**Hand-over after the visit to the grid operator**

They inspect and repair power lines in hill country. Their battery drones come down after half an hour, so they will tender for a petrol-electric hybrid drone with six rotors. With the options for neighbouring operators, we should plan for 100 aircraft a year.

What they need:

- Take-off mass of 45 kg at most, with 8 kg of payload.
- A 6 kW generator on a 58 V bus.
- Two hours of hovering with full payload.
- Thrust of at least 1.7 times take-off weight, for gusts near the lines.
- If the engine stops, two minutes of powered flight to get down.
- Stowed, it must fit a van crate of 1.3 x 1.3 x 0.8 m. Ready to fly, everything that turns must stay within a 3 m circle, the size of their clearings.
- Two people make it ready without tools.
- Their camera and tool cradles clamp onto two parallel 16 mm tubes, 184 mm between centres. They need 140 mm clear under those tubes when the aircraft stands on the ground.
- It must survive a 3 g landing on both sides of its landing gear.
- Refuelling is by hose, with all covers on. Spilt petrol must not reach the electrics.
- Engine and rotors can be stopped by radio. One broken stop lead must not stop the rotors in flight.
- It works outdoors in showers and dust, up to 35 °C.

Tenders are scored on price as well as flight time. To bid at a price they will accept, parts and assembly should cost no more than about €30,000 per aircraft. Processes and suppliers are open.

## Design

**1. What hovering at 45 kg takes**

- Weight is 45 x 9.81 = 441 N, or 74 N per rotor.
- I take six 813 mm (32 inch) propellers, with 3.115 m² of disc. Ideal power is 441^1.5 / √(2 x 1.225 x 3.115) = 3.35 kW. With rotors at 70 % and drives at 87 %, the bus gives 5.5 kW. In 15 °C air at sea level the 6 kW generator covers that, with little over. At 35 °C thinner air raises the need to 5.5 x √(308/288) = 5.7 kW, and may cut the engine's output to 6 x 288/308 = 5.6 kW. Hills make both worse. The packs would then drain in hover, so we need the maker's figure for such air, and a stronger set or less mass if it confirms this.
- The 3 m circle would allow propellers of about 940 mm. At the same thrust their torque grows with diameter, from 2.9 to 3.4 N m, which is more than the chosen motor's continuous 3 N m. So 813 mm stays.
- Rotor axes lie 903 mm from the centre and from their neighbours, which leaves 90 mm between discs.

**2. Where the arms fold**

- Folded upward, the arms would stand about 1.1 m high.
- Folded down at the hub, 262 mm out, an arm would reach 32 + 641 + 51 = 724 mm below its axis. The hub would have to rise until the aircraft was about 0.88 m tall. The crate is 0.8 m.
- So each arm folds down at mid-length, 438 mm out. With the arm axis 560 mm up, the hanging motor clears the floor by 560 - 32 - 465 - 51 = 12 mm.
- The blades fold back along the arm, and foam holders keep them there. On the two arms with a radiator, the holder sits nearer the blades' tips, short of the radiator's clamps. Hoses bar its turn there, so it is pulled off and clipped on again from below.

**3. A hinge that thrust holds shut**

- At 3,600 rpm against an estimated 2,600 in hover, a rotor lifts 73.6 x (3,600/2,600)² = 141 N. At the hinge that is 141 x 0.465 = 66 N m.
- The pivot lies 32 mm under the arm's axis. Thrust presses the moving half's tongue up against the fixed half's nose, so it can't open the joint.
- A draw latch would be quicker, but wear would leave play. Instead a fluted collar screws over both half-round threads (42 x 5 mm), and its cone wedges them together. It needs no tool. An O-ring drags on it against unwinding.
- Both halves are 7075. Each thread is turned whole, then half of it is milled away.

**4. Arms and hub**

- The arms are 35 x 1 mm carbon tube, sawn and drilled. 7075 tube would be cheaper, but about 0.5 kg heavier over the six arms, and there is no mass to spare. Glue and anodising keep the carbon from corroding the aluminium. At the root's mouth the moment is 141 x 0.641 = 90 N m, which gives 90,000 / 883 mm³ = 102 MPa.
- The hub is two 2 mm 7075 plates, 44 mm apart, with milled roots between them. A root's 102 N m becomes 102 / 0.046 = 2.2 kN in each plate. Two 4 mm dowels per root take it below, and six M4 screws clamp above.
- Tie blocks join the plates where legs and engine hang.

**5. Rotors**

- Torque at 3,600 rpm is 2.9 x 1.92 = 5.6 N m. The motor gives 6 N m at its peak.
- A blade pulls 0.085 kg x 0.2 m x 377² = 2.4 kN. Its 6 mm bolt is held in two plates, so shear is 2,400 / (2 x 28) = 43 MPa.
- The speed controller lies in a finned pod under the motor.

**6. Power, and the engine-out descent**

- At 7,000 rpm and 90 % efficiency, 6 kW takes 9.1 N m. The generator is rated for 10 N m. Its rectifier also starts the engine.
- Full thrust needs about 14.6 kW. Two 7-cell packs in series cover what the generator can't.
- They hold 2 x 25.9 x 6 = 311 Wh. Using 80 % at 5.5 kW gives 2.7 minutes.
- Two radiators hang under opposite arms, in the rotors' wash. On top of the arms, the blades would pass only about 15 mm over them, and a blade that bends down could strike one and break. Now the highest things there are the ears of their clamps, almost 40 mm under the blades.

**7. Petrol above, electrics below**

- The tank fills the room under the shell, on top of the hub. It holds an estimated 7.5 L, of which 7.3 L can be drawn.
- The upper plate is a closed deck. A cover on a cork gasket shuts its hatch, and rubber cups shut its three windows.
- Filling, feed and return use dry-break couplings on a rear tongue, behind a bulkhead and with drain holes beside them. A float valve ends filling.

**8. Landing gear that carries the payload**

- Four 20 mm legs lean 21° onto skids 620 mm apart. The two lower braces are the customer's 16 mm tubes, 184 mm apart, with 165 mm clear below.
- At 3 g each brace carries 118 N over 449 mm: 13.2 N m / 166 mm³ = 80 MPa.
- A 3 g landing puts 331 N on each leg. At the lower brace, 331 x 63 mm / 270 mm³ = 77 MPa. The skid bends more beside its tee, 88 mm from the middle of its foam sleeve: 331 x 88 / 270 = 108 MPa. 7075-T6 yields at about 500 MPa.

**Making, at 100 a year**

| Pieces | Process | What it asks of the shape |
|---|---|---|
| Plates, engine brackets | laser; dowel holes on the mill | flat |
| Battery tray, bottle bracket | laser and brake, 5052 | straight bends |
| Tubes | sawn, some drilled | plain ends |
| Roots, pods, clamps, tees | milled, 6061 | outlines and pockets that a cutter can reach |
| Collars, leg sockets, brace ends | turned, then milled | round blanks |
| Shell | vacuum-formed ASA | draft and round edges |
| Tank | rotationally moulded HDPE | even 3 mm wall, round edges |
| Blade holders | laser-cut foam | one flat outline |

An injection mould for the shell would not pay at this volume. The price aim also favours a complete bought generator set over an engine of our own.

**Bought:** generator set, motors, controllers, blades, packs, radiators, pumps, autopilot, radios, couplings and fasteners.

**Cables and hoses**

- A sleeved power pair and a signal lead run inside each arm. At the hinge they cross the open joint through a 20 mm rubber guide, which also passes their plug.
- Coolant hoses are tied under two arms.
- The stop button has two channels, and both must change over before the rotors stop. A radio switch trips the same gate. It is live to stop, so a lost lead stops nothing.

**Assembly**

1. Bond roots and fixed hinges to the inner tubes, and screw the arms and posts to the lower plate.
2. Fit tie blocks, bulkhead, couplings and electronics, then close the hub.
3. Add leg sockets and hangers, hang the generator on its four dampers, then build legs, braces, skids and battery tray.
4. Pin on the finished outer arms.
5. Fit bottle, antennas, hatch cover, tank and shell.
6. Fit packs and propellers.

For service, four screws free the shell. The autopilot lies under the tank, so the tank must come off to reach it.

**Check against the brief**

- Take-off mass 45 kg with 8 kg payload: probably missed by about 0.6 kg, to be weighed. A first estimate of 28 kg empty, plus 8 of payload, 5.6 of petrol and 0.5 of coolant, makes 42.1 kg. But with aluminium plates and landing gear, wiring and fasteners, the parts add up to about 31.5 kg empty, or 45.6 kg at take-off, even with carbon arm tubes. The surplus must be saved before it can fly with full tank and full payload. It has to be found in hub plates and landing gear, whose strength must then be worked out again, and that raises the price.
- 6 kW at 58 V: met by the set's rating, but its output in hot, thin air is open.
- Two hours with full payload: missed. At an estimated 0.95 L/kWh and a mean of 5.2 kW, 7.3 L last 1.5 hours. A tank almost 3 L larger, under a taller shell, would close the gap, but there is no mass to spare for it. Would the operator accept two hours with that tank and 2 to 3 kg less payload?
- Thrust 1.7 times weight: 1.9 calculated, to be tested.
- Two minutes without the engine: 2.7 calculated with full packs, to be tested.
- Crate: met, at 1.16 x 1.05 x 0.71 m with the holders on.
- 3 m circle: met, at 2.62 m.
- No tools, two people: collars, blades and holders all work by hand. To be tried with the customer's crews.
- Payload tubes and 140 mm below: met, with 165 mm.
- 3 g landing: on both skids, the tubes reach 108 MPa of about 500. Leg sockets, tees and hub plates must still be worked out. To be tested, also with one skid touching first.
- Refuelling with covers on: met, as the filler coupling sits under the rear tongue, outside the shell.
- Petrol kept from the electrics: to be tested. Deck and bulkhead shield the hub, but their sealing and the path of spills under the couplings must be tried.
- Stopping by radio, and one broken lead: provided for, to be tested.
- Showers, dust and 35 °C: to be tested, cooling above all.
- €30,000: not costed. Parts and assembly hours must be priced before we bid. The formed shell and the bought generator set serve it; carbon arm tubes and the other savings of mass work against it.

Weak spots: the arms shade over a third of the radiators' width, so cooling there has to be worked out from the engine's heat, and tested. If it falls short, the radiators must grow. The stop button lies inside the rotors' sweep, so turning rotors must be stopped by radio. If the pilot's switch fails, the second crew member stops engine and rotors through the data and command radio, so that nobody reaches in under the blades. The autopilot obeys that command: it stops the motors and, over CAN, the engine. In a steep attitude more petrol stays undrawn. How much is still to be worked out; it shortens the flight, and may call for deeper sumps.

To the buyer: the aircraft modelled below still lacks the larger tank, and the savings in hub plates and landing gear. We will not let it fly before its cooling and both ways of stopping it by radio have been tested on the ground. Full tank and full payload together must wait until it weighs no more than 45 kg.

design.py (build123d, millimetres) builds the pieces and their assembly, and ends with product, the parts list, where each made piece names the folder of its shop programs. Its other words: bodies: what moves as one, the first standing still; joins: how the copies of a body hold; joints: a tree, each at 0 in the pose drawn; stops: copies that meet at the end of a range; loops: pins that close a linkage; cables: drawn only; order: each copy with the way it comes from, and how far; show: about six seconds of the product at work; carries: the load of its use; yearly: how many are made in a year; spec: the ratings, loads, sizes and flows of such a product; drives: what moves each axis; tools: tool points with their payload; balances: it walks, flies, swims or balances. Part 1 of 5:

FILE: design.py
"""Gasoline-electric hybrid hexacopter, 45 kg class, folded for transport."""
import functools
import math

from build123d import *


# ---------------------------------------------------------------- sizes
PITCH = {3: 0.5, 4: 0.7, 5: 0.8, 6: 1.0}  # metric coarse threads
CLEAR = {3: 3.4, 4: 4.5, 5: 5.5, 6: 6.6}
GLUE_GAP = 0.2  # on the diameter of every bonded socket
LEAD_IN = 0.5
BOLT_HOLE, PIN_HOLE = 4.2, 3.2  # close holes for M4 and M3 screws in shear
HUB_THREAD, SHELL_THREAD, POD_THREAD, SOCKET_THREAD, HANGER_THREAD = 8, 7, 10, 14, 15  # depths
DOWEL_D, DOWEL_L, DOWEL_OUT, DOWEL_SEAT, DOWEL_FIT = 4, 10, 3, 8, 0.02  # ISO 2338 pins, so much tight in one piece and free in the other

# Hub
ARMS, ARM_Z = 6, 560
HUB_GAP, PLATE_T = 44, 2
DECK_Z, ROOF_Z = ARM_Z - HUB_GAP / 2, ARM_Z + HUB_GAP / 2  # the plates' inner faces
BELLY_Z, TOP_Z = DECK_Z - PLATE_T, ROOF_Z + PLATE_T  # their outer faces
PLATE_FLAT, PLATE_CORNER = 185, 197
PLATE_BREAK = 0.3  # the plates' rims and the hatch are chamfered on both faces
TONGUE_W, TONGUE_LOWER, TONGUE_UPPER = 68, 216, 250
STANDOFFS = [(-24, -207), (24, -207)]
POST_ANGLES, POST_R, POST_DOWEL_R, POST_OUT, POST_W, POST_T = (30, 90, 150, 210, 330), 173, 163, 187, 30, 10
SHELL_SCREW_ANGLES, SHELL_SCREW_Z = (30, 150, 210, 330), 576  # white nylon screws hold the shell
LID_PIN_ANGLES, LID_PIN_HOLE, LID_PIN_SLOT = (30, 210), 4.2, 6  # two posts locate the upper plate, one in a hole and one in a slot
# The upper plate is a closed deck between petrol and electrics: a cover shuts its hatch, and cups shut its windows
HATCH_R, WINDOW_R, WINDOW_D = 76, 125, 45
COVER_R, COVER_T, COVER_SCREW_R, COVER_SCREWS = 87, 1, 82, 6
CUP_WALL, CUP_DEEP, CUP_FLANGE = 1.5, 4, 48
TIE_BLOCK_W, TIE_BLOCK_FILLET = 16, 7  # a block ties each leg and engine hanger to both plates
PANEL_W, PANEL_OUT, COUPLING_Y, COUPLING_XS, COUPLING_D = 88, 220, 206, (-33, -11, 11, 33), 12  # rear tongue: vent, return, feed, filler
EAVE_OUT, BULKHEAD_GAP, DRAIN_Y, DRAIN_XS, DRAIN_D = 190, 0.3, 194, (-22, 0, 22), 6  # a bulkhead under an eave walls off the couplings, whose floor drains
CABLE_PORTS, PORT_D = [(-94, -54), (-94, 54), (0, 130), (0, -130)], 44
CLIP_X, CLIP_SCREW_Y, CLIP_D, CLIP_T = 80, 13, 16, 2  # two clips keep a hose clear of the generator
LEAD_CLIP, LEAD_CLIP_D, LEAD_CLIP_BORE = (-150, 40), 9, 6.6  # a third holds the stop button's leads

# Arm root and tubes
ROOT_IN, ROOT_FACE, ROOT_OUT, ROOT_W, ROOT_END_D = 168, 200, 262, 60, 40
ROOT_POCKET, ROOT_POCKET_DEEP, ROOT_POCKET_R, ROOT_WAY = (44, 38), 30, 7, 30
ROOT_SCREW_Y, ROOT_PIN_X = 26, 210
ROOT_SCREWS = [(x, side * ROOT_SCREW_Y) for x in (173, 190) for side in (-1, 1)]
# Underneath, two dowels locate a root, one in a reamed hole and one in a slot; on top two more screws take their places
ROOT_DOWELS, DOWEL_SLOT = [(181.5, side * ROOT_SCREW_Y) for side in (-1, 1)], 5
ROOT_TOP_SCREWS = ROOT_SCREWS + ROOT_DOWELS
TUBE_D, TUBE_WALL = 35, 1
TUBE_SEAT = 204

# Hinge: x runs along the unfolded arm from the pivot
PIVOT_R, PIVOT_DROP, PIVOT_D = 438, 32, 8  # for an ISO 7379 shoulder screw
SLEEVE_D, SLEEVE_FROM, SLEEVE_SEAT, SLEEVE_TO = 42, -54, 1, 7.5
WAIST_D, WAIST_FROM, WAIST_W = 39.5, -48, 6
RUT_FROM, RUT_RUNOUT, RUT_SWEEP = 1.5, 25, 150  # a groove as deep runs over the sleeve where the nose begins
SLEEVE_SCREWS = (-36, -8)
NOSE_BORE, NOSE_TIP = 32, 68
NOSE_WAY, NOSE_WAY_TO, NOSE_FILLET = 26, 32, 4  # the nose is thick at its root, and ends there in a fillet
CONE_FROM, CONE_D = 62, 37  # the collar seats on this cone, and wedges nose and tongue together
CHEEK_W, CHEEK_R, CHEEK_FILLET, GUSSET_FROM, SLOT_W, SLOT_ROOF = 30, 7.5, 8.5, -42, 18.2, 24
THREAD_ROOT, THREAD_PITCH, THREAD_TIP, NUT_TIP, THREAD_ANGLE = 39, 5, 2.2, 2.5, 30  # stub trapezoidal 42 x 5
LAND_TO, THREAD_FROM, THREAD_TO = 25, 33, 55
TONGUE_FROM, LUG_TO, LUG_W, HEEL, LUG_FILLET = 8, 19, 16, 18, 3.2
RING_FROM, RING_TO, SPIGOT_TO, ARM_WAY = 69, 77, 127, 25
SEAL_FROM, SEAL_W, SEAL_GROOVE, SEAL_D, SEAL_CORD = 72, 2.7, 40.1, 36, 2  # groove in the collar for a 36 x 2 O-ring
SPIGOT_SCREW_X, BUSH_D, BUSH_FLANGE = 104, 10, 1  # seat for two 8 x 10 flanged bushes
GUIDE_BORE, GUIDE_L = 20, 10  # a rubber guide for the cables at the open hinge; an XT60 plug passes it
COLLAR_D, COLLAR_TAIL_D, COLLAR_FROM, COLLAR_GRIP_TO, COLLAR_TAPER_TO, COLLAR_TO = 54, 46, 20.5, 50, 58, 78
COLLAR_PLAY, NUT_FROM, NUT_TO, RELIEF_TO, NUT_ROOT = 0.16, 31, 49, 57, 42.2
NUT_CHAMFER, RELIEF_BORE = 1.5, NUT_ROOT + 0.2  # the collar's thread runs out in a chamfer at both ends
FLUTES, FLUTE_D, FLUTE_DEEP = 8, 14, 2.5
COLLAR_TURNS, FOLD = 11, 90

# Pod and motor: the origin is where the rotor's axis meets the tube's
ROTOR_X = 465
POD_W, POD_H, POD_SPLIT, POD_WALL, POD_FLOOR = 60, 21, 0.2, 2, 3
NECK_X, POD_END, POD_END_R, POD_POCKET_X, POD_CORNER = -60, 46, 14, -23, 6.5
POD_SCREWS = [(x, y) for x in (-53, -31) for y in (-23, 23)]
POD_PIN_X, POD_SEAT, POD_DRAIN_X, POD_DRAIN_D = -42, 6, 34, 6.5  # on one arm the drain takes an SMA bulkhead socket
FIN_H, FIN_T, FIN_XS = 8, 3, (-21, -10, 1, 12, 23)
ESC_X, ESC_SIZE, ESC_SCREWS = 8, (40, 52, 17), [(6.5, -20), (6.5, 20)]
MOTOR_PCD, MOTOR_PILOT, LEAD_WINDOW_X, LEAD_WINDOW = 50, 30, 32, (18, 22)
STATOR_D, STATOR_H, STATOR_Z, SLOTS, POLES = 94, 16, 40, 36, 42
BASE_D, BELL_D, BELL_Z, BELL_TOP, SHAFT_D, BEARING_ZS = 96, 102, 35, 68, 12, (24, 54)

# Propeller
PROP_D, BLADE_PIVOT, TOE_IN = 813, 38, 4.5
HUB_Z, HUB_T, HUB_PCD, HUB_PILOT, HUB_D, HUB_END_D, HUB_TOP_T = 80, 4, 31, 10, 42, 24, 3
BLADE_ROOT_T, BLADE_ROOT_D, WASHER_T = 8, 26, 0.5
# Each root turns on a steel sleeve that the bolt clamps between the hub's plates; a wave washer sets its drag
BLADE_BOLT_D, BLADE_BOLT_HOLE, BLADE_SHANK, BLADE_BOLT_L, BLADE_SLEEVE_D, BLADE_BORE, WAVE_GAP = 6, 6.02, 16, 26, 10, 10.1, 0.7
FORK = BLADE_ROOT_T + 2 * WASHER_T + WAVE_GAP
BLADE_Z = HUB_Z + HUB_T + WASHER_T + BLADE_ROOT_T / 2
HUB_TOP_Z = HUB_Z + HUB_T + FORK
BLADE_L = PROP_D / 2 - BLADE_PIVOT
# Blade stations: span, leading edge, trailing edge, thickness, pitch, drop
BLADE = [(0, 12, -12, 7.4, 0, 0), (20, 12.5, -14, 7, 0, 0), (45, 14, -20, 6.2, 9, 0), (75, 16, -31, 5.4, 17, 0), (110, 19, -45, 4.7, 19, 0),
         (150, 20, -52, 4.3, 17, 0), (190, 19, -48, 4.2, 15, 0), (230, 17, -38, 4, 13, 0), (270, 14, -30, 3.5, 11, 0),
         (305, 12, -25, 3, 10, 0), (332, 8, -23, 2.5, 9, 1), (352, -3, -23, 2, 9, 4), (BLADE_L, -18, -25, 1.5, 9, 8)]
BLADE_FOLDS = (211.5, 215.6)  # until the trailing or the leading edge meets the hub's boss
FOAM_T, FOAM_OUT, FOAM_RIM, FOAM_SLOT_Z = 20, 108, 7, 88
FOAM_BORE, FOAM_WRAP = 32, 11  # firm closed-cell EVA, 100 kg/m3, squeezed on the arm
FOAM_SLOT, TIP_SLOT = (-36, 56, 16), (-30, 44, 16)  # from, to, width
FOAM_XS = (138, 180, 160, 138, 200, 178)  # how far each holder is pushed on; two stop short of a radiator's clamps

# Shell and tank
SKIRT_Z, EAVE_Z, CROWN_Z = 534, 680, 708
SHELL_FLAT, SHELL_CORNER, SHELL_TAPER, SKIRT_DRAFT, SHELL_EDGE_R, SHELL_WALL = 189, 201, 23, 3, 10, 1.8
NOTCH_W, NOTCH_Z, FRONT_NOTCH_W, FRONT_NOTCH_Z = 61, ROOF_Z + 0.5, 70, 587
REAR_NOTCH_W, REAR_NOTCH_Z = 90, 618  # the fuel hoses leave the shell here
TANK_INSET, TANK_WALL, PAD_T, TANK_FOOT_R = 10, 3, 4, 8  # the tank has room for 1 % of moulding scatter and 2 % of swell
TANK_Z = TOP_Z + PAD_T
WELL_D, WELL_Z, FILLER_D, FILLER_BORE, FILLER_TOP = 84, 672, 60, 50, 683  # the tank's only opening
GUTTER_W, GUTTER_Z, GUTTER_DEEP, GUTTER_END_Z = 54, 660, 8, 602  # takes the hoses, and drains the well to the rear
STEP_D, STEP_H = 180, 5  # stiffens the tank's floor
PEG_ANGLES, PEG_D, PEG_H, PEG_SLOT = (0, 120, 240), 34, 9, (45, 35)  # three moulded pegs locate the tank in radial slots
CAP_CORE_D, CAP_PORT_XS, CAP_PORT_D, CAP_PORT_Z, CAP_BARB_Y, CAP_PIPE_Z = 44, (-18, -6, 6, 18), 3.5, 692, 18, 661  # ports as on the rear tongue
SENDER_Y, SENDER_D, RELIEF_SPOT, RELIEF_D = -13, 7, (13, -12), 6
VALVE_Y, VALVE_BEND_Z = -62, 626  # both valves stand on one side, so that the cap hooks them in through the neck
VENT_SPOT, FILL_SPOT, FILL_LEVEL = (-11, VALVE_Y, 662), (9, VALVE_Y, 653), 677  # the fill valve shuts well under the vent's mouth
COLLECTOR_Y = 14  # joins the pick-ups, one in each hollow peg
STRAP_X, STRAP_W, STRAP_T = 46, 20, 1
ANCHOR_SCREW_Y, ANCHOR_T, ANCHOR_BAR, ANCHOR_BAR_D = 174, 1, (179.6, 590.5), 2.5  # the straps end on round bars

# Landing gear: z runs up a leg from the skid's axis
SKID_X, SKID_Z, SKID_L, LEG_Y, LEG_LEAN, LEG_D, BRACE_D = 310, 17.5, 570, 92, 21, 20, 16
LEAN_SIN, LEAN_COS = math.sin(math.radians(LEG_LEAN)), math.cos(math.radians(LEG_LEAN))
LEG_TOP = (BELLY_Z - SKID_Z) / LEAN_COS
LEG_TOP_X = SKID_X - LEG_TOP * LEAN_SIN
SOCKET_D, SOCKET_L, SOCKET_DEEP, SOCKET_SCREW_Y, SOCKET_BOLT = 28, 58, 38, 8, 15
TEE_D, TEE_L, TEE_BOSS_D, TEE_TOP, TEE_BOLT, TEE_EAR, TEE_EAR_T, TEE_SCREW = 26, 36, 25, 48, 33, 23, 13, (18, 10)
SLIT = 1.5
LEG_L = round(LEG_TOP - SOCKET_L + SOCKET_DEEP - TEE_D / 2, 1)
CLAMP_D, CLAMP_H, CLAMP_EAR, CLAMP_W, CLAMP_GAP, CLAMP_BOLT = 26, 14, 27, 14, 5, 20
FORK_GAP, FORK_EAR, BRACE_BOLT = 5, 31, 24  # a brace clamp's fork is closed at its root
PINCH_SLIT, PINCH_EAR, PINCH_SCREW = 2, 22, 17  # a slit and a screw of its own close it on the leg
TANG_T, TANG_TIP, TANG_L, BRACE_SHOULDER, BRACE_PLUG, PLUG_BORE = FORK_GAP - 0.1, 6, 12, 16, 25, 10
BRACE_LS = (417, 330)
BRACE_STATIONS = [(SKID_X - BRACE_BOLT * LEAN_COS - BRACE_SHOULDER - length / 2) / LEAN_SIN for length in BRACE_LS]
BRACE_ZS = [SKID_Z + s * LEAN_COS - BRACE_BOLT * LEAN_SIN for s in BRACE_STATIONS]
CUSHION_L, CUSHION_Y, CUSHION_BORE, MID_CUSHION_L, MID_CUSHION_D = 160, 118, 18, 136, 32

# Battery tray
SHEET_T, BEND_R = 2, 2
TRAY_STATIONS, TRAY_Z, TRAY_OUT, TRAY_IN, TRAY_FRONT_Z, TRAY_REAR_Z = (375, 450), 354, -256, -197, 428, 453
LEAD_NOTCH = (-234, 384)  # the front wall stops both packs; their leads pass it through this corner
STOP_AT, STOP_D, STOP_EAR = (-190, 467), 16, 28  # the stop button faces rearward from an ear of the rear wall
TRAY_Y = LEG_Y - CLAMP_W / 2
TRAY_BOLTS = [(s * LEAN_SIN - SKID_X - CLAMP_BOLT * LEAN_COS, SKID_Z + s * LEAN_COS + CLAMP_BOLT * LEAN_SIN) for s in TRAY_STATIONS]
BATTERY, BATTERY_Y, BATTERY_HEAD = (80, 128, 47), -11, 20  # seven cells on edge and a protection board fill 0.48 L
BATTERY_X, BATTERY_Z = TRAY_OUT + BATTERY[0] / 2, TRAY_Z + SHEET_T + 2  # on a rubber pad
SHELF_IN, SHELF_Y = TRAY_OUT + BATTERY[0], 76  # between the legs the floor is as wide as the packs
ECU, ECU_X, ECU_SCREW_ZS = (50, 28, 90), -228, (378, 432)  # the engine's controller
FUSE, FUSE_Z, FUSE_SCREW_XS = (48, 20, 20), 370, (-244, -216)  # the packs' fuse holder

# Generator set: the origin is where the crank's axis meets the cylinders'
ENGINE_Z, MOUNT_X, MOUNT_Y = 382, 95, 110  # four dampers at 220 x 190
BORE, THROW, ROD_L, ROD_Z = 47, 17.5, 58, 6
JACKET_D, JACKET_FROM, JACKET_TO = 120, 74, 100
BRACKET_Z, BRACKET_T, BRACKET_SCREW, BRACKET_EAR_R, DAMPER_NECK = 64, 6, (72, 32), 17, 16
DAMPER_D, DAMPER_ABOVE, DAMPER_BELOW, HANGER_D = 26, 8, 12, 12
DAMPER_Z = ENGINE_Z + BRACKET_Z - DAMPER_BELOW
HANGER_Z = ENGINE_Z + BRACKET_Z + BRACKET_T + DAMPER_ABOVE
THROTTLE_X, THROTTLE_RANGE, INTAKE_END = 148, 80, 162
INJECTOR_X, REGULATOR_X, INJECTOR_END = 132, 154, -64  # the injector stands clear of the mufflers
MUFFLER_X, MUFFLER_Y, MUFFLER, SHIELD_GAP = 68, 44, (38, 36), 4
# The stator's three phase leads and its Hall lead drop through a window, and run under the crankcase's flange in two clamps
STATOR_LEADS, STATOR_LEAD_X, STATOR_LEAD_BEND = [(-12, 6), (-2, 6), (8, 6), (16, 3)], -44, 20  # each lead's y and diameter
PHASE_CLAMP, PHASE_CLAMP_YS, PHASE_LIFT, FLANGE_T = 16, (-19, 21), 10, 10

# Split clamps with a pad: bore, ring, pad height, pad width, thickness, screw spacing
RADIATOR_CLAMP, ANTENNA_CLAMP, PUMP_CLAMP = (35, 41, 24, 66, 10, 56), (35, 41, 27, 22, 12, 0), (16, 22, 14, 46, 10, 36)
PAD_EAR, PAD_EAR_W, PAD_SLIT, PAD_PLATE, PAD_FILLET = 12, 14, 3, 6, 3
RADIATOR_FROM, RADIATOR_L, RADIATOR_W, RADIATOR_T, RADIATOR_CLAMP_XS, BARB_Y, BARB_Z = 148, 150, 94, 32, (166, 288), 37, 8
HEADER_L, SEAM_W, SEAM_DEEP = 14, 1.5, 0.6  # a seam marks off each header of a radiator, and the head of a pack
RADIATOR_ARMS, RED_ARMS, YELLOW_ARMS, ANTENNA_ARM = (0, 3), (4, 5), (0, 2, 3, 5), 3
PUMP_X, PUMP_D, PUMP_AXIS, PUMP_BARB = -18, 36, 21, 44
FILTER_X, FILTER_D, FILTER_BARB = 84, 24, 28  # from the fuel pump's middle, and from its own
RETURN_DROP, RETURN_CLIP_XS = 22, (-100, -5)  # the fuel's return hose hangs under the rear upper brace

# Antenna, radio and coolant bottle
MAST_R, MAST_TOP, BOOM_IN, GNSS_R, GNSS_PCD, COMPASS_R = 328, 78, 280, 394, 80, 298
MAST_D, MAST_HEAD_D, MAST_HEAD_H, MAST_FOOT_D, MAST_FOOT_H, BOOM_T = 12, 28, 28, 22, 9, 3
MAST_DOWEL_Y, MAST_DOWEL_D, MAST_DOWEL_L, MAST_DOWEL_SEAT = 7, 3, 8, 6  # two pins at each end of the mast keep the compass's heading
MAST_DOWEL_HOLE, MAST_DOWEL_SLOT, MAST_DOWEL_DEEP = MAST_DOWEL_D + DOWEL_FIT, 4, DOWEL_OUT + 1  # boom and clamp take one pin in a reamed hole and one in a slot
MAST_FLUTES, MAST_FLUTE_D, MAST_FLUTE_L = 10, 5, 18
WEB_X, WEB_IN, WEB_OUT, WEB_TOP, FOOT_OUT, WEB_T, WEB_BEND = 6, -198, -264, 664, 33, 4, 4
FOOT_SCREWS = [STANDOFFS[1], (24, -240)]
RADIO, RADIO_SCREWS, BOTTLE_SCREWS = (16, 52, 76), [(-224, 604), (-224, 648)], [(-257, 641), (-257, 656)]
BOTTLE_Y, BOTTLE_D, SIGHT_Z, NECK_Z, CAP_Z = -283, 34, 557, 633, 672

# Electronics in the hub
BOARD_FLAT, BOARD_T, BOARD_LIFT, STACK_H = 72, 3.2, 8, 15
BOARD_Z = DECK_Z + BOARD_LIFT
STACK_SCREWS = [(x, y) for x in (-38, 38) for y in (-22, 22)]
PILOT_TRAY, PILOT, PILOT_PADS, GEL_T = (92, 60), (66, 44, 15), [(x, y) for x in (-24, 24) for y in (-14, 14)], 4
PILOT_TRAY_Z = BOARD_Z + BOARD_T + STACK_H
PILOT_Z = PILOT_TRAY_Z + PLATE_T + GEL_T
OUTLET_R, TERMINAL_R, TERMINAL_ANGLES = 60, 61, (201, 219, 141, 159)  # battery plus and minus, generator plus and minus
ARM_PINS, SMALL_PINS, TERMINAL_PINS = (7.2, 2.7), (5, 1.9), (2.54, 1.6)  # pitch and hole: XT60PW, XT30PW, M8 terminal
TERMINAL_ROWS = 5
CONVERTER, CONVERTER_R, CONVERTER_ANGLES, CONVERTER_SCREW_Y = (34, 52, 16), 110, (30, 330), 20
RECEIVER, RECEIVER_X, RECEIVER_Y = (28, 36, 10), 48, 104  # the pilot's receiver on the right, the satellite receiver on the left

X, Y, Z = Vector(1, 0, 0), Vector(0, 1, 0), Vector(0, 0, 1)
ON_BASE = (Align.CENTER, Align.CENTER, Align.MIN)


# ---------------------------------------------------------------- features
def polar(r, angle):
    return r * math.cos(math.radians(angle)), r * math.sin(math.radians(angle))


def facing(point, way):
    """A place whose z axis points that way."""
    return Plane(origin=point, z_dir=way).location


def rod(d, start, way, length, mode=Mode.ADD):
    with Locations(facing(start, way)):
        Cylinder(d / 2, length, align=ON_BASE, mode=mode)


def hole(d, mouth, way, depth):
    rod(d, mouth, way, depth, Mode.SUBTRACT)


def tapped(size, mouth, way, depth):
    """A blind thread, and the tap drill three pitches deeper."""
    hole(size, mouth, way, depth)
    hole(size - PITCH[size], mouth, way, depth + 3 * PITCH[size])


def reamed(d, mouth, way, depth):
    """A blind hole for a dowel, which ends in the drill's point."""
    hole(d, mouth, way, depth)
    with Locations(facing(Vector(mouth) + way * depth, way)):
        Cone(d / 2 - 0.1, 0, 0.3 * d, align=ON_BASE, mode=Mode.SUBTRACT)


def block(xs, ys, zs, mode=Mode.ADD, r=0, along=Axis.Z):
    """A box between limits, with the edges along one axis rounded."""
    box = Solid.make_box(xs[1] - xs[0], ys[1] - ys[0], zs[1] - zs[0], Plane((xs[0], ys[0], zs[0])))
    add(box.fillet(r, box.edges().filter_by(along)) if r else box, mode=mode)


def turned(outline, axis=Axis.Z, mode=Mode.ADD):
    """Revolves an outline of (diameter, position along the axis)."""
    across = Y if axis == Axis.X else X
    revolve(Face(Wire.make_polygon([across * d / 2 + axis.direction * s for d, s in outline])), axis, mode=mode)


def ring(outside, inside, length):
    with BuildPart() as part:
        turned([(inside, 0), (outside, 0), (outside, length), (inside, length)])
    return part.part


def hub_corners(flat, corner):
    """A hexagon with a flat at each corner, where an arm leaves."""
    half = (flat / math.cos(math.radians(30)) - corner) * math.tan(math.radians(60))
    return [Vector(corner, side * half).rotate(Axis.Z, 360 / ARMS * k) for k in range(ARMS) for side in (-1, 1)]


def hub_outline(flat, corner, radius):
    with BuildSketch(mode=Mode.PRIVATE) as sketch:
        Polygon(*hub_corners(flat, corner), align=None)
        fillet(sketch.vertices(), radius)
    return sketch.sketch.face()


# ---------------------------------------------------------------- hub
LEG_SCREWS = [(sx * LEG_TOP_X, sy * LEG_Y + dy) for sx in (1, -1) for sy in (1, -1) for dy in (-SOCKET_SCREW_Y, SOCKET_SCREW_Y)]
MOUNTS = [(sx * MOUNT_X, sy * MOUNT_Y) for sx in (1, -1) for sy in (1, -1)]
CLIP_SCREWS = [(side * CLIP_X, side * CLIP_SCREW_Y) for side in (1, -1)] + [(LEAD_CLIP[0], LEAD_CLIP[1] - CLIP_SCREW_Y)]
CONVERTER_SCREWS = [tuple(Vector(CONVERTER_R, s * CONVERTER_SCREW_Y).rotate(Axis.Z, a))[:2] for a in CONVERTER_ANGLES for s in (-1, 1)]
ANCHOR_SCREWS = [(sx * STRAP_X, sy * ANCHOR_SCREW_Y) for sx in (1, -1) for sy in (1, -1)]
COUPLINGS = [(x, COUPLING_Y) for x in COUPLING_XS]
HATCH_SCREWS = [polar(COVER_SCREW_R, 360 / COVER_SCREWS * k) for k in range(COVER_SCREWS)]
LID_PINS = [polar(POST_DOWEL_R, a) for a in LID_PIN_ANGLES]
ROUND_DOWELS = [tuple(Vector(ROOT_DOWELS[0]).rotate(Axis.Z, 360 / ARMS * n))[:2] for n in range(ARMS)] + [polar(POST_DOWEL_R, a) for a in POST_ANGLES]


def hub_plate_sketch(tongue, rear, root_screws):
    """What both plates have: outline, front and rear tongue, and the holes for roots, posts, standoffs, legs and engine hangers."""
    outline = hub_outline(PLATE_FLAT, PLATE_CORNER, 8)
    with BuildSketch(mode=Mode.PRIVATE) as sketch:
        add(outline)
        with Locations((0, -tongue)):
            RectangleRounded(TONGUE_W, 100, 5, align=(Align.CENTER, Align.MIN))
        with Locations((0, rear)):
            RectangleRounded(PANEL_W, 42, min(5, rear - PLATE_FLAT - 3), align=(Align.CENTER, Align.MAX))
        with PolarLocations(0, ARMS), Locations(*root_screws):
            Circle(CLEAR[4] / 2, mode=Mode.SUBTRACT)
        for d, spots in ((CLEAR[4], [polar(POST_R, a) for a in POST_ANGLES] + STANDOFFS), (CLEAR[5], LEG_SCREWS), (CLEAR[6], MOUNTS)):
            with Locations(*spots):
                Circle(d / 2, mode=Mode.SUBTRACT)
    return sketch.sketch


def dowel_slots():
    """Each points at its root's round hole, so that the pins' spacing need not match the plate's."""
    with BuildSketch(mode=Mode.PRIVATE) as sketch:
        with PolarLocations(0, ARMS), Locations(ROOT_DOWELS[1]):
            SlotOverall(DOWEL_SLOT, DOWEL_D + DOWEL_FIT, rotation=90)
    return sketch.sketch


def rim_edges(plate):
    """The outline of both faces."""
    return [edge for face in plate.faces().filter_by(Plane.XY) for edge in face.outer_wire().edges()]


def make_lower_plate():
    blank, slots = hub_plate_sketch(TONGUE_LOWER, PANEL_OUT, ROOT_SCREWS), dowel_slots()
    with BuildPart() as part:
        with BuildSketch():
            add(blank)
            add(slots, mode=Mode.SUBTRACT)
            for d, spots in ((CLEAR[4], CLIP_SCREWS), (CLEAR[3], STACK_SCREWS + CONVERTER_SCREWS), (PORT_D, CABLE_PORTS), (COUPLING_D + 0.4, COUPLINGS),
                             (DRAIN_D, [(x, DRAIN_Y) for x in DRAIN_XS]), (DOWEL_D + DOWEL_FIT, ROUND_DOWELS)):
                with Locations(*spots):
                    Circle(d / 2, mode=Mode.SUBTRACT)
        extrude(amount=PLATE_T)
        chamfer(rim_edges(part.part), PLATE_BREAK)
    return part.part


def make_upper_plate():
    blank = hub_plate_sketch(TONGUE_UPPER, EAVE_OUT, ROOT_TOP_SCREWS)
    with BuildPart() as part:
        with BuildSketch():
            add(blank)
            Circle(HATCH_R, mode=Mode.SUBTRACT)
            for d, spots in ((WINDOW_D, [polar(WINDOW_R, a) for a in PEG_ANGLES]), (CLEAR[4], FOOT_SCREWS[1:] + ANCHOR_SCREWS), (3, HATCH_SCREWS), (LID_PIN_HOLE, LID_PINS[:1])):
                with Locations(*spots):
                    Circle(d / 2, mode=Mode.SUBTRACT)
            with Locations(LID_PINS[1]):
                SlotOverall(LID_PIN_SLOT, LID_PIN_HOLE, rotation=LID_PIN_ANGLES[1], mode=Mode.SUBTRACT)
        extrude(amount=PLATE_T)
        hatch = part.edges().filter_by(GeomType.CIRCLE).group_by(SortBy.RADIUS)[-1]
        chamfer([*rim_edges(part.part), *hatch], PLATE_BREAK)
    return part.part


def make_hatch_cover():
    """Screwed down on the tank's pad, it keeps petrol off the autopilot and the power board"""
    with BuildPart() as part:
        with BuildSketch():
            Circle(COVER_R)
            with Locations(*HATCH_SCREWS):
                Circle(CLEAR[3] / 2, mode=Mode.SUBTRACT)
        extrude(amount=COVER_T)
    return part.part


def make_bulkhead():
    """Bedded in fuel-proof sealant between the plates, on the rear post"""
    with BuildPart() as part:
        with BuildSketch():
            Rectangle(PANEL_W, HUB_GAP - BULKHEAD_GAP, align=(Align.CENTER, Align.MIN))
            with Locations((0, SHELL_SCREW_Z - DECK_Z)):
                Circle(CLEAR[4] / 2, mode=Mode.SUBTRACT)
        extrude(amount=PLATE_T)
    return part.part


def make_hub_post():
    """Stiffens the plates between two arms, and takes a screw of the shell or the bulkhead. A pin keeps it from turning."""
    with BuildPart() as part:
        block((POST_OUT - POST_W, POST_OUT), (-POST_T / 2, POST_T / 2), (0, HUB_GAP))
        tapped(4, (POST_R, 0, 0), Z, HUB_THREAD)
        tapped(4, (POST_R, 0, HUB_GAP), -Z, HUB_THREAD)
        tapped(4, (POST_OUT, 0, SHELL_SCREW_Z - DECK_Z), -X, SHELL_THREAD)
        reamed(DOWEL_D - DOWEL_FIT, (POST_DOWEL_R, 0, 0), Z, DOWEL_SEAT)
        reamed(DOWEL_D - DOWEL_FIT, (POST_DOWEL_R, 0, HUB_GAP), -Z, DOWEL_SEAT)
    return part.part


TIE_BOLTS = [(*LEG_SCREWS[0], 5), (*LEG_SCREWS[1], 5), (*MOUNTS[0], 6)]  # x, y and thread


def tie_block_outline(width=TIE_BLOCK_W):
    """A bent bar round the two screws of a leg and the screw of an engine hanger."""
    with BuildSketch(mode=Mode.PRIVATE) as sketch:
        with BuildLine():
            Polyline(*[bolt[:2] for bolt in TIE_BOLTS])
            offset(amount=width / 2)
        make_face()
        fillet(sketch.vertices().sort_by_distance((MOUNT_X, LEG_Y))[0], TIE_BLOCK_FILLET)
    return sketch.sketch


def make_tie_block():
    """Clamped between the plates, it turns the moments of leg and engine into pull and push in both"""
    outline = tie_block_outline()
    with BuildPart() as part:
        extrude(outline, amount=HUB_GAP / 2, both=True)
        for x, y, size in TIE_BOLTS:
            hole(CLEAR[size], (x, y, -HUB_GAP / 2), Z, HUB_GAP)
    return part.part


def flare_section(s):
    """Width, height and corner radius of the root, s from 0 at the shell to 1 at the tube."""
    t = (1 - s) ** 2.5
    return ROOT_END_D + (ROOT_W - ROOT_END_D) * t, ROOT_END_D + (HUB_GAP - ROOT_END_D) * t, 2 * t + (ROOT_END_D / 2 - 0.5) * (1 - t)


ROOT_PIN_Z = -flare_section((ROOT_PIN_X - ROOT_FACE) / (ROOT_OUT - ROOT_FACE))[1] / 2


def make_arm_root():
    with BuildPart() as part:
        for k in range(7):
            with BuildSketch(Plane.YZ.offset(ROOT_FACE + (ROOT_OUT - ROOT_FACE) * k / 6)):
                RectangleRounded(*flare_section(k / 6))
        loft()
        with BuildSketch(Plane.YZ.offset(ROOT_IN)):
            RectangleRounded(*flare_section(0))
        extrude(amount=ROOT_FACE - ROOT_IN)
        with BuildSketch(Plane.YZ.offset(ROOT_IN)):
            RectangleRounded(*ROOT_POCKET, ROOT_POCKET_R)
        extrude(amount=ROOT_POCKET_DEEP, mode=Mode.SUBTRACT)
        seat = TUBE_D + GLUE_GAP
        turned([(0, ROOT_IN), (ROOT_WAY, ROOT_IN), (ROOT_WAY, TUBE_SEAT), (seat, TUBE_SEAT), (seat, ROOT_OUT - LEAD_IN),
                (seat + 2 * LEAD_IN, ROOT_OUT), (0, ROOT_OUT)], Axis.X, Mode.SUBTRACT)
        for side, screws in ((-1, ROOT_SCREWS), (1, ROOT_TOP_SCREWS)):
            for x, y in screws:
                tapped(4, (x, y, side * HUB_GAP / 2), -side * Z, HUB_THREAD)
        for x, y in ROOT_DOWELS:
            reamed(DOWEL_D - DOWEL_FIT, (x, y, -HUB_GAP / 2), Z, DOWEL_SEAT)
        hole(3, (ROOT_PIN_X, 0, 0), -Z, HUB_GAP / 2)
    return part.part


# ---------------------------------------------------------------- tubes
# Each tube: diameter, length, and its cross holes as (distance from the start, side, diameter, through both walls)
TUBES = {
    "Inner tube": (TUBE_D, PIVOT_R + SLEEVE_SEAT - TUBE_SEAT, [(ROOT_PIN_X - TUBE_SEAT, -Z, PIN_HOLE, False)] + [(PIVOT_R + x - TUBE_SEAT, Z, PIN_HOLE, False) for x in SLEEVE_SCREWS]),
    "Outer tube": (TUBE_D, ROTOR_X + POD_POCKET_X - RING_TO, [(SPIGOT_SCREW_X - RING_TO, -Z, PIN_HOLE, False), (ROTOR_X + POD_PIN_X - RING_TO, -Z, PIN_HOLE, False)]),
    "Leg": (LEG_D, LEG_L, [(TEE_BOLT - TEE_D / 2, Y, BOLT_HOLE, True), (LEG_L - SOCKET_DEEP + SOCKET_BOLT, Y, BOLT_HOLE, True)]),
    "Skid": (LEG_D, SKID_L, []),
    "Lower brace": (BRACE_D, BRACE_LS[0], []),
    "Upper brace": (BRACE_D, BRACE_LS[1], []),
}


def tube(name):
    d, length, holes = TUBES[name]
    with BuildPart() as part:
        with BuildSketch(Plane.YZ):
            Circle(d / 2)
            Circle(d / 2 - TUBE_WALL, mode=Mode.SUBTRACT)
        extrude(amount=length)
        for x, side, size, through in holes:
            hole(size, X * x + side * d / 2, -side, d if through else d / 2)
    return part.part


def make_inner_tube():
    return tube("Inner tube")


def make_outer_tube():
    return tube("Outer tube")


def make_leg():
    return tube("Leg")


def make_skid():
    return tube("Skid")


def make_lower_brace():
    return tube("Lower brace")


def make_upper_brace():
    return tube("Upper brace")


# ---------------------------------------------------------------- hinge
def thread_groove(root_d, open_d, first_x, turns, tip=THREAD_TIP):
    """The turns of a right-hand trapezoidal groove about x, which starts on the -y side."""
    mouth = tip / 2 + abs(open_d - root_d) / 2 * math.tan(math.radians(THREAD_ANGLE / 2))
    section = Face(Wire.make_polygon([(-tip / 2, -root_d / 2, 0), (tip / 2, -root_d / 2, 0), (mouth, -open_d / 2, 0), (-mouth, -open_d / 2, 0)]))
    path = Plane(origin=(0, 0, 0), x_dir=-Y, z_dir=X) * Edge.make_helix(THREAD_PITCH, THREAD_PITCH, root_d / 2)
    turn = Solid.sweep(section, path, is_frenet=True)
    return [Pos(first_x + k * THREAD_PITCH, 0, 0) * turn for k in range(turns)]


# The outside that nose and tongue share, from the land to the cone. Both threads are timed to the split face, and make one helix
HALF_LAP = [(SLEEVE_D, LAND_TO - 1), (THREAD_ROOT, LAND_TO + 0.5), (THREAD_ROOT, THREAD_FROM - 1.5), (SLEEVE_D, THREAD_FROM),
            (SLEEVE_D, THREAD_TO - 1.5), (THREAD_ROOT, THREAD_TO), (THREAD_ROOT, CONE_FROM), (CONE_D, NOSE_TIP)]
NOSE_INSIDE = [(NOSE_WAY, SLEEVE_SEAT), (NOSE_WAY, NOSE_WAY_TO), (NOSE_BORE, NOSE_TIP)]
GROOVE_X, GROOVE_TURNS = 26, 6


def keel_section(width, depth, radius):
    """The hinge seen along the arm: the sleeve, with a keel under it."""
    with BuildSketch(Plane.YZ, mode=Mode.PRIVATE) as sketch:
        Circle(SLEEVE_D / 2)
        Rectangle(width, depth, align=(Align.CENTER, Align.MAX))
        fillet([v for v in sketch.vertices() if -SLEEVE_D / 2 < v.Y < -1], radius)
    return sketch.sketch


def gusset_outline():
    """The cheek from the side: down from the sleeve's rear, round the pivot, and up to the sleeve's end."""
    rear, pivot = Vector(GUSSET_FROM, -SLEEVE_D / 2), Vector(0, -PIVOT_DROP)
    slope = math.degrees(math.atan2(rear.Y - pivot.Y, rear.X) + math.acos(CHEEK_R / (rear - pivot).length))
    touch = pivot + Vector(*polar(CHEEK_R, slope))
    with BuildSketch(mode=Mode.PRIVATE) as sketch:
        with BuildLine():
            Polyline((CHEEK_R, -PIVOT_DROP), (CHEEK_R, -10), (GUSSET_FROM, -10), rear, touch)
            ThreePointArc(touch, (0, -PIVOT_DROP - CHEEK_R), (CHEEK_R, -PIVOT_DROP))
        make_face()
    return sketch.sketch


def sleeve_rut():
    """The groove over the pivot, seen along the arm. It runs out in a curve above each cheek."""
    with BuildSketch(mode=Mode.PRIVATE) as sketch:
        with BuildLine():
            CenterArc((0, 0), (WAIST_D + RUT_RUNOUT) / 2, 90 - RUT_SWEEP / 2, RUT_SWEEP)
            offset(amount=RUT_RUNOUT / 2)
        make_face()
    return sketch.sketch


def make_fixed_hinge():
    """Sleeve on the inner tube, two cheeks for the pivot, and the upper half of the threaded lap."""
    keel = extrude(Pos(GUSSET_FROM, 0, 0) * keel_section(CHEEK_W, PIVOT_DROP + CHEEK_R, CHEEK_FILLET), amount=SLEEVE_TO - GUSSET_FROM, dir=X)
    cheeks = keel & extrude(Plane.XZ * gusset_outline(), amount=SLEEVE_D, both=True)
    rut = Plane.YZ.offset(RUT_FROM) * sleeve_rut()
    with BuildPart() as part:
        turned([(0, SLEEVE_FROM), (SLEEVE_D, SLEEVE_FROM), (SLEEVE_D, WAIST_FROM), (WAIST_D, WAIST_FROM), (WAIST_D, WAIST_FROM + WAIST_W), (SLEEVE_D, WAIST_FROM + WAIST_W),
                *HALF_LAP, (0, NOSE_TIP)], Axis.X)
        block((SLEEVE_TO, 2 * NOSE_TIP), (-SLEEVE_D, SLEEVE_D), (-SLEEVE_D, 0), Mode.SUBTRACT, NOSE_FILLET, Axis.Y)
        for groove in thread_groove(THREAD_ROOT + 0.02, SLEEVE_D + 1, GROOVE_X, GROOVE_TURNS):
            add(groove, mode=Mode.SUBTRACT)
        add(cheeks)
        extrude(rut, amount=SLEEVE_TO - RUT_FROM, dir=X, mode=Mode.SUBTRACT)
        seat = TUBE_D + GLUE_GAP
        turned([(0, SLEEVE_FROM), (seat + 2 * LEAD_IN, SLEEVE_FROM), (seat, SLEEVE_FROM + LEAD_IN), (seat, SLEEVE_SEAT), *NOSE_INSIDE, (0, NOSE_TIP)], Axis.X, Mode.SUBTRACT)
        block((GUSSET_FROM, SLEEVE_TO + 1), (-SLOT_W / 2, SLOT_W / 2), (-2 * PIVOT_DROP, -SLOT_ROOF), Mode.SUBTRACT)
        hole(PIVOT_D, (0, -CHEEK_W / 2, -PIVOT_DROP), Y, CHEEK_W)
        for x in SLEEVE_SCREWS:
            hole(3, (x, 0, 0), Z, SLEEVE_D)
    return part.part


HEEL_X, HEEL_Z = SLOT_ROOF - PIVOT_DROP, -PIVOT_DROP - HEEL
LUG_CORNERS = [(HEEL_X, HEEL_Z + 4), (HEEL_X, HEEL_Z), (HEEL_X + 6, HEEL_Z), (LUG_TO, -PIVOT_DROP - 2)]


def lug_outline():
    """The lug from the side. Its heel meets the roof of the slot when the arm hangs."""
    with BuildSketch(mode=Mode.PRIVATE) as sketch:
        with BuildLine():
            Polyline((-CHEEK_R, -PIVOT_DROP), *LUG_CORNERS, (LUG_TO, -16), (TONGUE_FROM, -16),
                     (TONGUE_FROM, CHEEK_R - PIVOT_DROP), (0, CHEEK_R - PIVOT_DROP))
            RadiusArc((0, CHEEK_R - PIVOT_DROP), (-CHEEK_R, -PIVOT_DROP), -CHEEK_R)
        make_face()
    return sketch.sketch


SPIGOT_D = TUBE_D - 2 * TUBE_WALL - GLUE_GAP
SEAL_RAMP = [(CONE_D, RING_TO - 2), (CONE_D - 1.5, RING_TO)]  # the collar's O-ring rides up it


def make_moving_hinge():
    """Pivot lug, the lower half of the threaded lap, and a spigot in the outer tube."""
    lug, blend = lug_outline(), Pos(TONGUE_FROM, 0, 0) * keel_section(LUG_W, SLEEVE_D / 2 + LUG_FILLET + 1, LUG_FILLET)
    with BuildPart() as part:
        turned([(0, TONGUE_FROM), (SLEEVE_D, TONGUE_FROM), *HALF_LAP, *SEAL_RAMP, (SPIGOT_D, RING_TO),
                (SPIGOT_D, SPIGOT_TO - 1), (SPIGOT_D - 2, SPIGOT_TO), (0, SPIGOT_TO)], Axis.X)
        extrude(blend, amount=LUG_TO - TONGUE_FROM, dir=X)
        block((TONGUE_FROM, RING_FROM), (-SLEEVE_D, SLEEVE_D), (0, SLEEVE_D), Mode.SUBTRACT)
        chamfer(part.edges().filter_by(Axis.Y).sort_by_distance((TONGUE_FROM, 0, 0))[0], NOSE_FILLET)
        for groove in thread_groove(THREAD_ROOT + 0.02, SLEEVE_D + 1, GROOVE_X, GROOVE_TURNS):
            add(groove, mode=Mode.SUBTRACT)
        extrude(Plane.XZ * lug, amount=LUG_W / 2, both=True)
        hole(ARM_WAY, (TONGUE_FROM, 0, 0), X, SPIGOT_TO)
        hole(BUSH_D, (0, -LUG_W / 2, -PIVOT_DROP), Y, LUG_W)
        hole(3, (SPIGOT_SCREW_X, 0, 0), -Z, SLEEVE_D)
    return part.part


COLLAR_OUTSIDE = [(COLLAR_D - 4, COLLAR_FROM), (COLLAR_D, COLLAR_FROM + 2), (COLLAR_D, COLLAR_GRIP_TO), (COLLAR_TAIL_D, COLLAR_TAPER_TO),
                  (COLLAR_TAIL_D, COLLAR_TO - 1.5), (COLLAR_TAIL_D - 3, COLLAR_TO)]
COLLAR_MOUTH, COLLAR_BORE, TAIL_BORE = SLEEVE_D + COLLAR_PLAY, THREAD_ROOT + COLLAR_PLAY, CONE_D + COLLAR_PLAY
CONE_SHIFT = COLLAR_PLAY * (NOSE_TIP - CONE_FROM) / (THREAD_ROOT - CONE_D)
COLLAR_ENTRY = [(COLLAR_MOUTH + 2, COLLAR_FROM), (COLLAR_MOUTH, COLLAR_FROM + 1), (COLLAR_MOUTH, NUT_FROM), (COLLAR_BORE, NUT_FROM + NUT_CHAMFER)]
COLLAR_RELIEF = [(COLLAR_BORE, NUT_TO), (RELIEF_BORE, NUT_TO + NUT_CHAMFER), (RELIEF_BORE, RELIEF_TO), (COLLAR_BORE, RELIEF_TO)]
COLLAR_CONE = [(COLLAR_BORE, CONE_FROM - CONE_SHIFT), (TAIL_BORE, NOSE_TIP - CONE_SHIFT)]


def make_lock_collar():
    """Screws over nose and tongue until its cone clamps them together; its mouth stays clear of the lug."""
    with BuildPart() as part:
        turned([*COLLAR_OUTSIDE[::-1], *COLLAR_ENTRY, *COLLAR_RELIEF, *COLLAR_CONE,
                (TAIL_BORE, SEAL_FROM), (SEAL_GROOVE, SEAL_FROM), (SEAL_GROOVE, SEAL_FROM + SEAL_W), (TAIL_BORE, SEAL_FROM + SEAL_W), (TAIL_BORE, COLLAR_TO)], Axis.X)
        for groove in thread_groove(NUT_ROOT, COLLAR_BORE - 1, GROOVE_X + THREAD_PITCH / 2, 5, NUT_TIP):
            add(groove, mode=Mode.SUBTRACT)
        with BuildSketch(Plane.YZ.offset(COLLAR_FROM)):
            with PolarLocations((COLLAR_D + FLUTE_D) / 2 - FLUTE_DEEP, FLUTES, start_angle=180 / FLUTES):
                Circle(FLUTE_D / 2)
        extrude(amount=COLLAR_TAPER_TO - COLLAR_FROM, mode=Mode.SUBTRACT)
    return part.part


# ---------------------------------------------------------------- pod and propeller
def pod_section(start, corner, inset):
    with BuildSketch(mode=Mode.PRIVATE) as sketch:
        with Locations((start, 0)):
            Rectangle(POD_END - inset - start, POD_W - 2 * inset, align=(Align.MIN, Align.CENTER))
        fillet(sketch.vertices().group_by(Axis.X)[-1], POD_END_R - inset)
        fillet(sketch.vertices().group_by(Axis.X)[0], corner)
    return sketch.sketch


def pod_outline():
    return pod_section(NECK_X, 5, 0)


def pod_pocket():
    return pod_section(POD_POCKET_X, POD_CORNER, POD_WALL)


MOTOR_SCREWS = [polar(MOTOR_PCD / 2, 45 + 90 * k) for k in range(4)]
HUB_SCREWS = [polar(HUB_PCD / 2, 45 + 90 * k) for k in range(4)]
PIVOTS = [(0, BLADE_PIVOT), (0, -BLADE_PIVOT)]


def make_pod():
    """The upper half of the split clamp. It carries the motor."""
    outline, pocket = pod_outline(), pod_pocket()
    with BuildPart() as part:
        extrude(Pos(0, 0, POD_SPLIT) * outline, amount=POD_H - POD_SPLIT)
        extrude(pocket, amount=POD_H - POD_FLOOR, mode=Mode.SUBTRACT)
        hole(TUBE_D, (NECK_X, 0, 0), X, POD_POCKET_X - NECK_X)
        with BuildSketch():
            Circle(MOTOR_PILOT / 2)
            with Locations(*MOTOR_SCREWS):
                Circle(CLEAR[4] / 2)
            with Locations((LEAD_WINDOW_X, 0)):
                RectangleRounded(*LEAD_WINDOW, 5)
        extrude(amount=POD_H, mode=Mode.SUBTRACT)
        for x, y in POD_SCREWS:
            tapped(4, (x, y, POD_SPLIT), Z, POD_THREAD)
    return part.part


def make_pod_cover():
    """The lower half of the split clamp. The speed controller lies on its finned floor."""
    outline, pocket = pod_outline(), pod_pocket()
    with BuildPart() as part:
        extrude(Pos(0, 0, -POD_H) * outline, amount=POD_H - POD_SPLIT)
        with BuildSketch(Plane.XY.offset(-POD_H)):
            with Locations(*[(x, 0) for x in FIN_XS]):
                Rectangle(FIN_T, POD_W)
        extrude(amount=-FIN_H)
        extrude(pocket, amount=POD_FLOOR - POD_H, mode=Mode.SUBTRACT)
        hole(TUBE_D, (NECK_X, 0, 0), X, POD_POCKET_X - NECK_X)
        for x, y in POD_SCREWS:
            hole(CLEAR[4], (x, y, 0), -Z, POD_H)
            hole(8, (x, y, -POD_SEAT), -Z, POD_H)
        for size, (x, y) in [(3, (POD_PIN_X, 0)), (POD_DRAIN_D, (POD_DRAIN_X, 0))] + [(CLEAR[3], spot) for spot in ESC_SCREWS]:
            hole(size, (x, y, 0), -Z, POD_H)
    return part.part


def blade_hub_outline():
    """A round middle, with a straight taper to each blade's pivot."""
    lean = math.degrees(math.asin((HUB_D - HUB_END_D) / 2 / BLADE_PIVOT))
    (ax, ay), (bx, by) = polar(HUB_D / 2, lean), polar(HUB_END_D / 2, lean)
    by += BLADE_PIVOT
    with BuildSketch(mode=Mode.PRIVATE) as sketch:
        Circle(HUB_D / 2)
        with Locations(*PIVOTS):
            Circle(HUB_END_D / 2)
        Polygon((ax, -ay), (ax, ay), (bx, by), (-bx, by), (-ax, ay), (-ax, -ay), (-bx, -by), (bx, -by), align=None)
        with Locations(*PIVOTS):
            Circle(BLADE_BOLT_HOLE / 2, mode=Mode.SUBTRACT)
        with Locations(*HUB_SCREWS):
            Circle(CLEAR[4] / 2, mode=Mode.SUBTRACT)
        Circle(HUB_PILOT / 2, mode=Mode.SUBTRACT)
    return sketch.sketch


def blade_stop_outline():
    """The boss between the blades' roots, on which the hub's top is screwed."""
    with BuildSketch(mode=Mode.PRIVATE) as sketch:
        Circle(HUB_D / 2 - 1)
    return sketch.sketch

def make_blade_hub():
    outline, boss = blade_hub_outline(), blade_stop_outline()
    with BuildPart() as part:
        extrude(outline, amount=HUB_T)
        with BuildSketch():
            add(boss)
            add(outline, mode=Mode.INTERSECT)
        extrude(amount=HUB_TOP_Z - HUB_Z)
    return part.part


def make_hub_top():
    outline = blade_hub_outline()
    with BuildPart() as part:
        extrude(outline, amount=HUB_TOP_T)
    return part.part


def chord_height(y, pitch, drop):
    return y * math.tan(math.radians(pitch)) - drop


def blade_section(x, lead, trail, thick, pitch, drop):
    """An aerofoil with a small land at each edge; near the root it fills out to an oval."""
    shank, land = max(0, 1 - x / 75), 0.25
    shape = [(0, 0, 0), (0.06, 0.55, 0.55), (0.18, 0.9, 0.85), (0.35, 1, 1), (0.6, 0.78, 1), (0.82, 0.4, 0.85), (1, 0, 0)]
    upper, lower = [], []
    for c, foil, oval in shape:
        y, t = lead + (trail - lead) * c, (thick - 2 * land) * (foil + (oval - foil) * shank)
        z, share = chord_height(y, pitch, drop), 0.85 - 0.35 * shank
        upper.append(Vector(x, y, z + land + share * t))
        lower.append(Vector(x, y, z - land - (1 - share) * t))
    knots = [c for c, _, _ in shape]
    return Wire([Edge.make_spline(upper, parameters=knots), Edge.make_line(upper[-1], lower[-1]), Edge.make_spline(lower, parameters=knots), Edge.make_line(lower[0], upper[0])])


def blade_aerofoil():
    return Solid.make_loft([blade_section(*station) for station in BLADE])


@functools.cache
def make_blade_ccw():
    """Carbon laminate, bought in balanced pairs."""
    aerofoil = blade_aerofoil()
    with BuildPart() as part:
        add(aerofoil)
        Cylinder(BLADE_ROOT_D / 2, BLADE_ROOT_T, rotation=(0, 0, 180))
        hole(BLADE_BORE, (0, 0, -BLADE_ROOT_T / 2), Z, BLADE_ROOT_T)
    return part.part


def make_blade_cw():
    blade = make_blade_ccw()
    with BuildPart() as part:
        add(blade)
        mirror(about=Plane.XZ, mode=Mode.REPLACE)
    return part.part


def holder_sketch(near, near_half, shoulder, slot):
    """A foam plate from the arm (x = near) out to a slot that takes both blades."""
    left, right = slot[0] - FOAM_RIM, slot[1] + FOAM_RIM
    with BuildSketch(mode=Mode.PRIVATE) as sketch:
        Polygon((near, -near_half), (shoulder, min(left, 6 - near_half)), (FOAM_OUT, left), (FOAM_OUT, right), (shoulder, right), (near, near_half), align=None)
        fillet([v for v in sketch.vertices() if v.X > near + 1], 13)
        fillet([v for v in sketch.vertices() if v.X < near + 1], 4)
        with Locations((FOAM_SLOT_Z, slot[0])):
            RectangleRounded(slot[2], slot[1] - slot[0], 3, align=(Align.CENTER, Align.MIN), mode=Mode.SUBTRACT)
    return sketch.sketch


def make_blade_holder():
    plate = holder_sketch(-FOAM_WRAP, 29, 76, FOAM_SLOT)
    with BuildPart() as part:
        with BuildSketch():
            add(plate)
            Circle(FOAM_BORE / 2, mode=Mode.SUBTRACT)
        extrude(amount=FOAM_T / 2, both=True)
    return part.part


def make_radiator_holder():
    """The blade holder of the two arms that carry a radiator: it is slim enough to pass between the hoses, and takes the blades near their tips."""
    plate = holder_sketch(-FOAM_WRAP, 24, 76, TIP_SLOT)
    with BuildPart() as part:
        with BuildSketch():
            add(plate)
            Circle(FOAM_BORE / 2, mode=Mode.SUBTRACT)
        extrude(amount=FOAM_T / 2, both=True)
    return part.part


# ---------------------------------------------------------------- shell and tank
@functools.cache
def faceted(inset, bottom, edge_r):
    """The shell's outer form, less inset all round: a skirt, twelve leaning facets and a low dome."""
    def level(z):
        grow = (TOP_Z - z) * (math.tan(math.radians(SKIRT_DRAFT)) if z < TOP_Z else SHELL_TAPER / (EAVE_Z - TOP_Z)) - inset
        return [corner + Z * z for corner in hub_corners(SHELL_FLAT + grow, SHELL_CORNER + grow)]

    eave, rise = (SHELL_FLAT + SHELL_CORNER) / 2 - SHELL_TAPER, CROWN_Z - EAVE_Z
    dome = (eave ** 2 + rise ** 2) / (2 * rise)
    levels = [level(z) for z in ([bottom, TOP_Z] if bottom < TOP_Z else [bottom]) + [CROWN_Z + 5]]
    facets = [[low[k - 1], low[k], high[k], high[k - 1]] for low, high in zip(levels, levels[1:]) for k in range(2 * ARMS)]
    with BuildPart(mode=Mode.PRIVATE) as part:
        add(Solid(Shell([Face(Wire.make_polygon(corners)) for corners in facets + [levels[0], levels[-1]]])))
        fillet([e for e in part.edges() if abs(e.tangent_at(0).Z) > 0.5], edge_r + 4)
        with Locations((0, 0, CROWN_Z - dome)):
            Sphere(dome - inset, rotation=(90, 0, 0), mode=Mode.INTERSECT)
        fillet(part.faces().filter_by(GeomType.SPHERE)[0].edges(), edge_r)
    return part.part


def make_shell():
    outer, inner = faceted(0, SKIRT_Z, SHELL_EDGE_R), faceted(SHELL_WALL, SKIRT_Z - 1, SHELL_EDGE_R - SHELL_WALL)
    with BuildPart() as part:
        add(outer)
        add(inner, mode=Mode.SUBTRACT)
        with BuildSketch(Plane.XY.offset(SKIRT_Z)):
            with PolarLocations(SHELL_CORNER, ARMS):
                Rectangle(20, NOTCH_W)
        extrude(amount=NOTCH_Z - SKIRT_Z, mode=Mode.SUBTRACT)
        block((-FRONT_NOTCH_W / 2, FRONT_NOTCH_W / 2), (-SHELL_FLAT - 10, 10 - SHELL_FLAT), (SKIRT_Z, FRONT_NOTCH_Z), Mode.SUBTRACT)
        block((-REAR_NOTCH_W / 2, REAR_NOTCH_W / 2), (SHELL_FLAT - 15, SHELL_FLAT + 10), (SKIRT_Z, REAR_NOTCH_Z), Mode.SUBTRACT)
        for angle in SHELL_SCREW_ANGLES:
            hole(CLEAR[4], (*polar(POST_OUT - 2, angle), SHELL_SCREW_Z), polar(1, angle), 8)
    return part.part


def tank_side(z):
    """How far the tank's front and rear facets lie from its axis."""
    return SHELL_FLAT - TANK_INSET - (z - TOP_Z) * SHELL_TAPER / (EAVE_Z - TOP_Z)
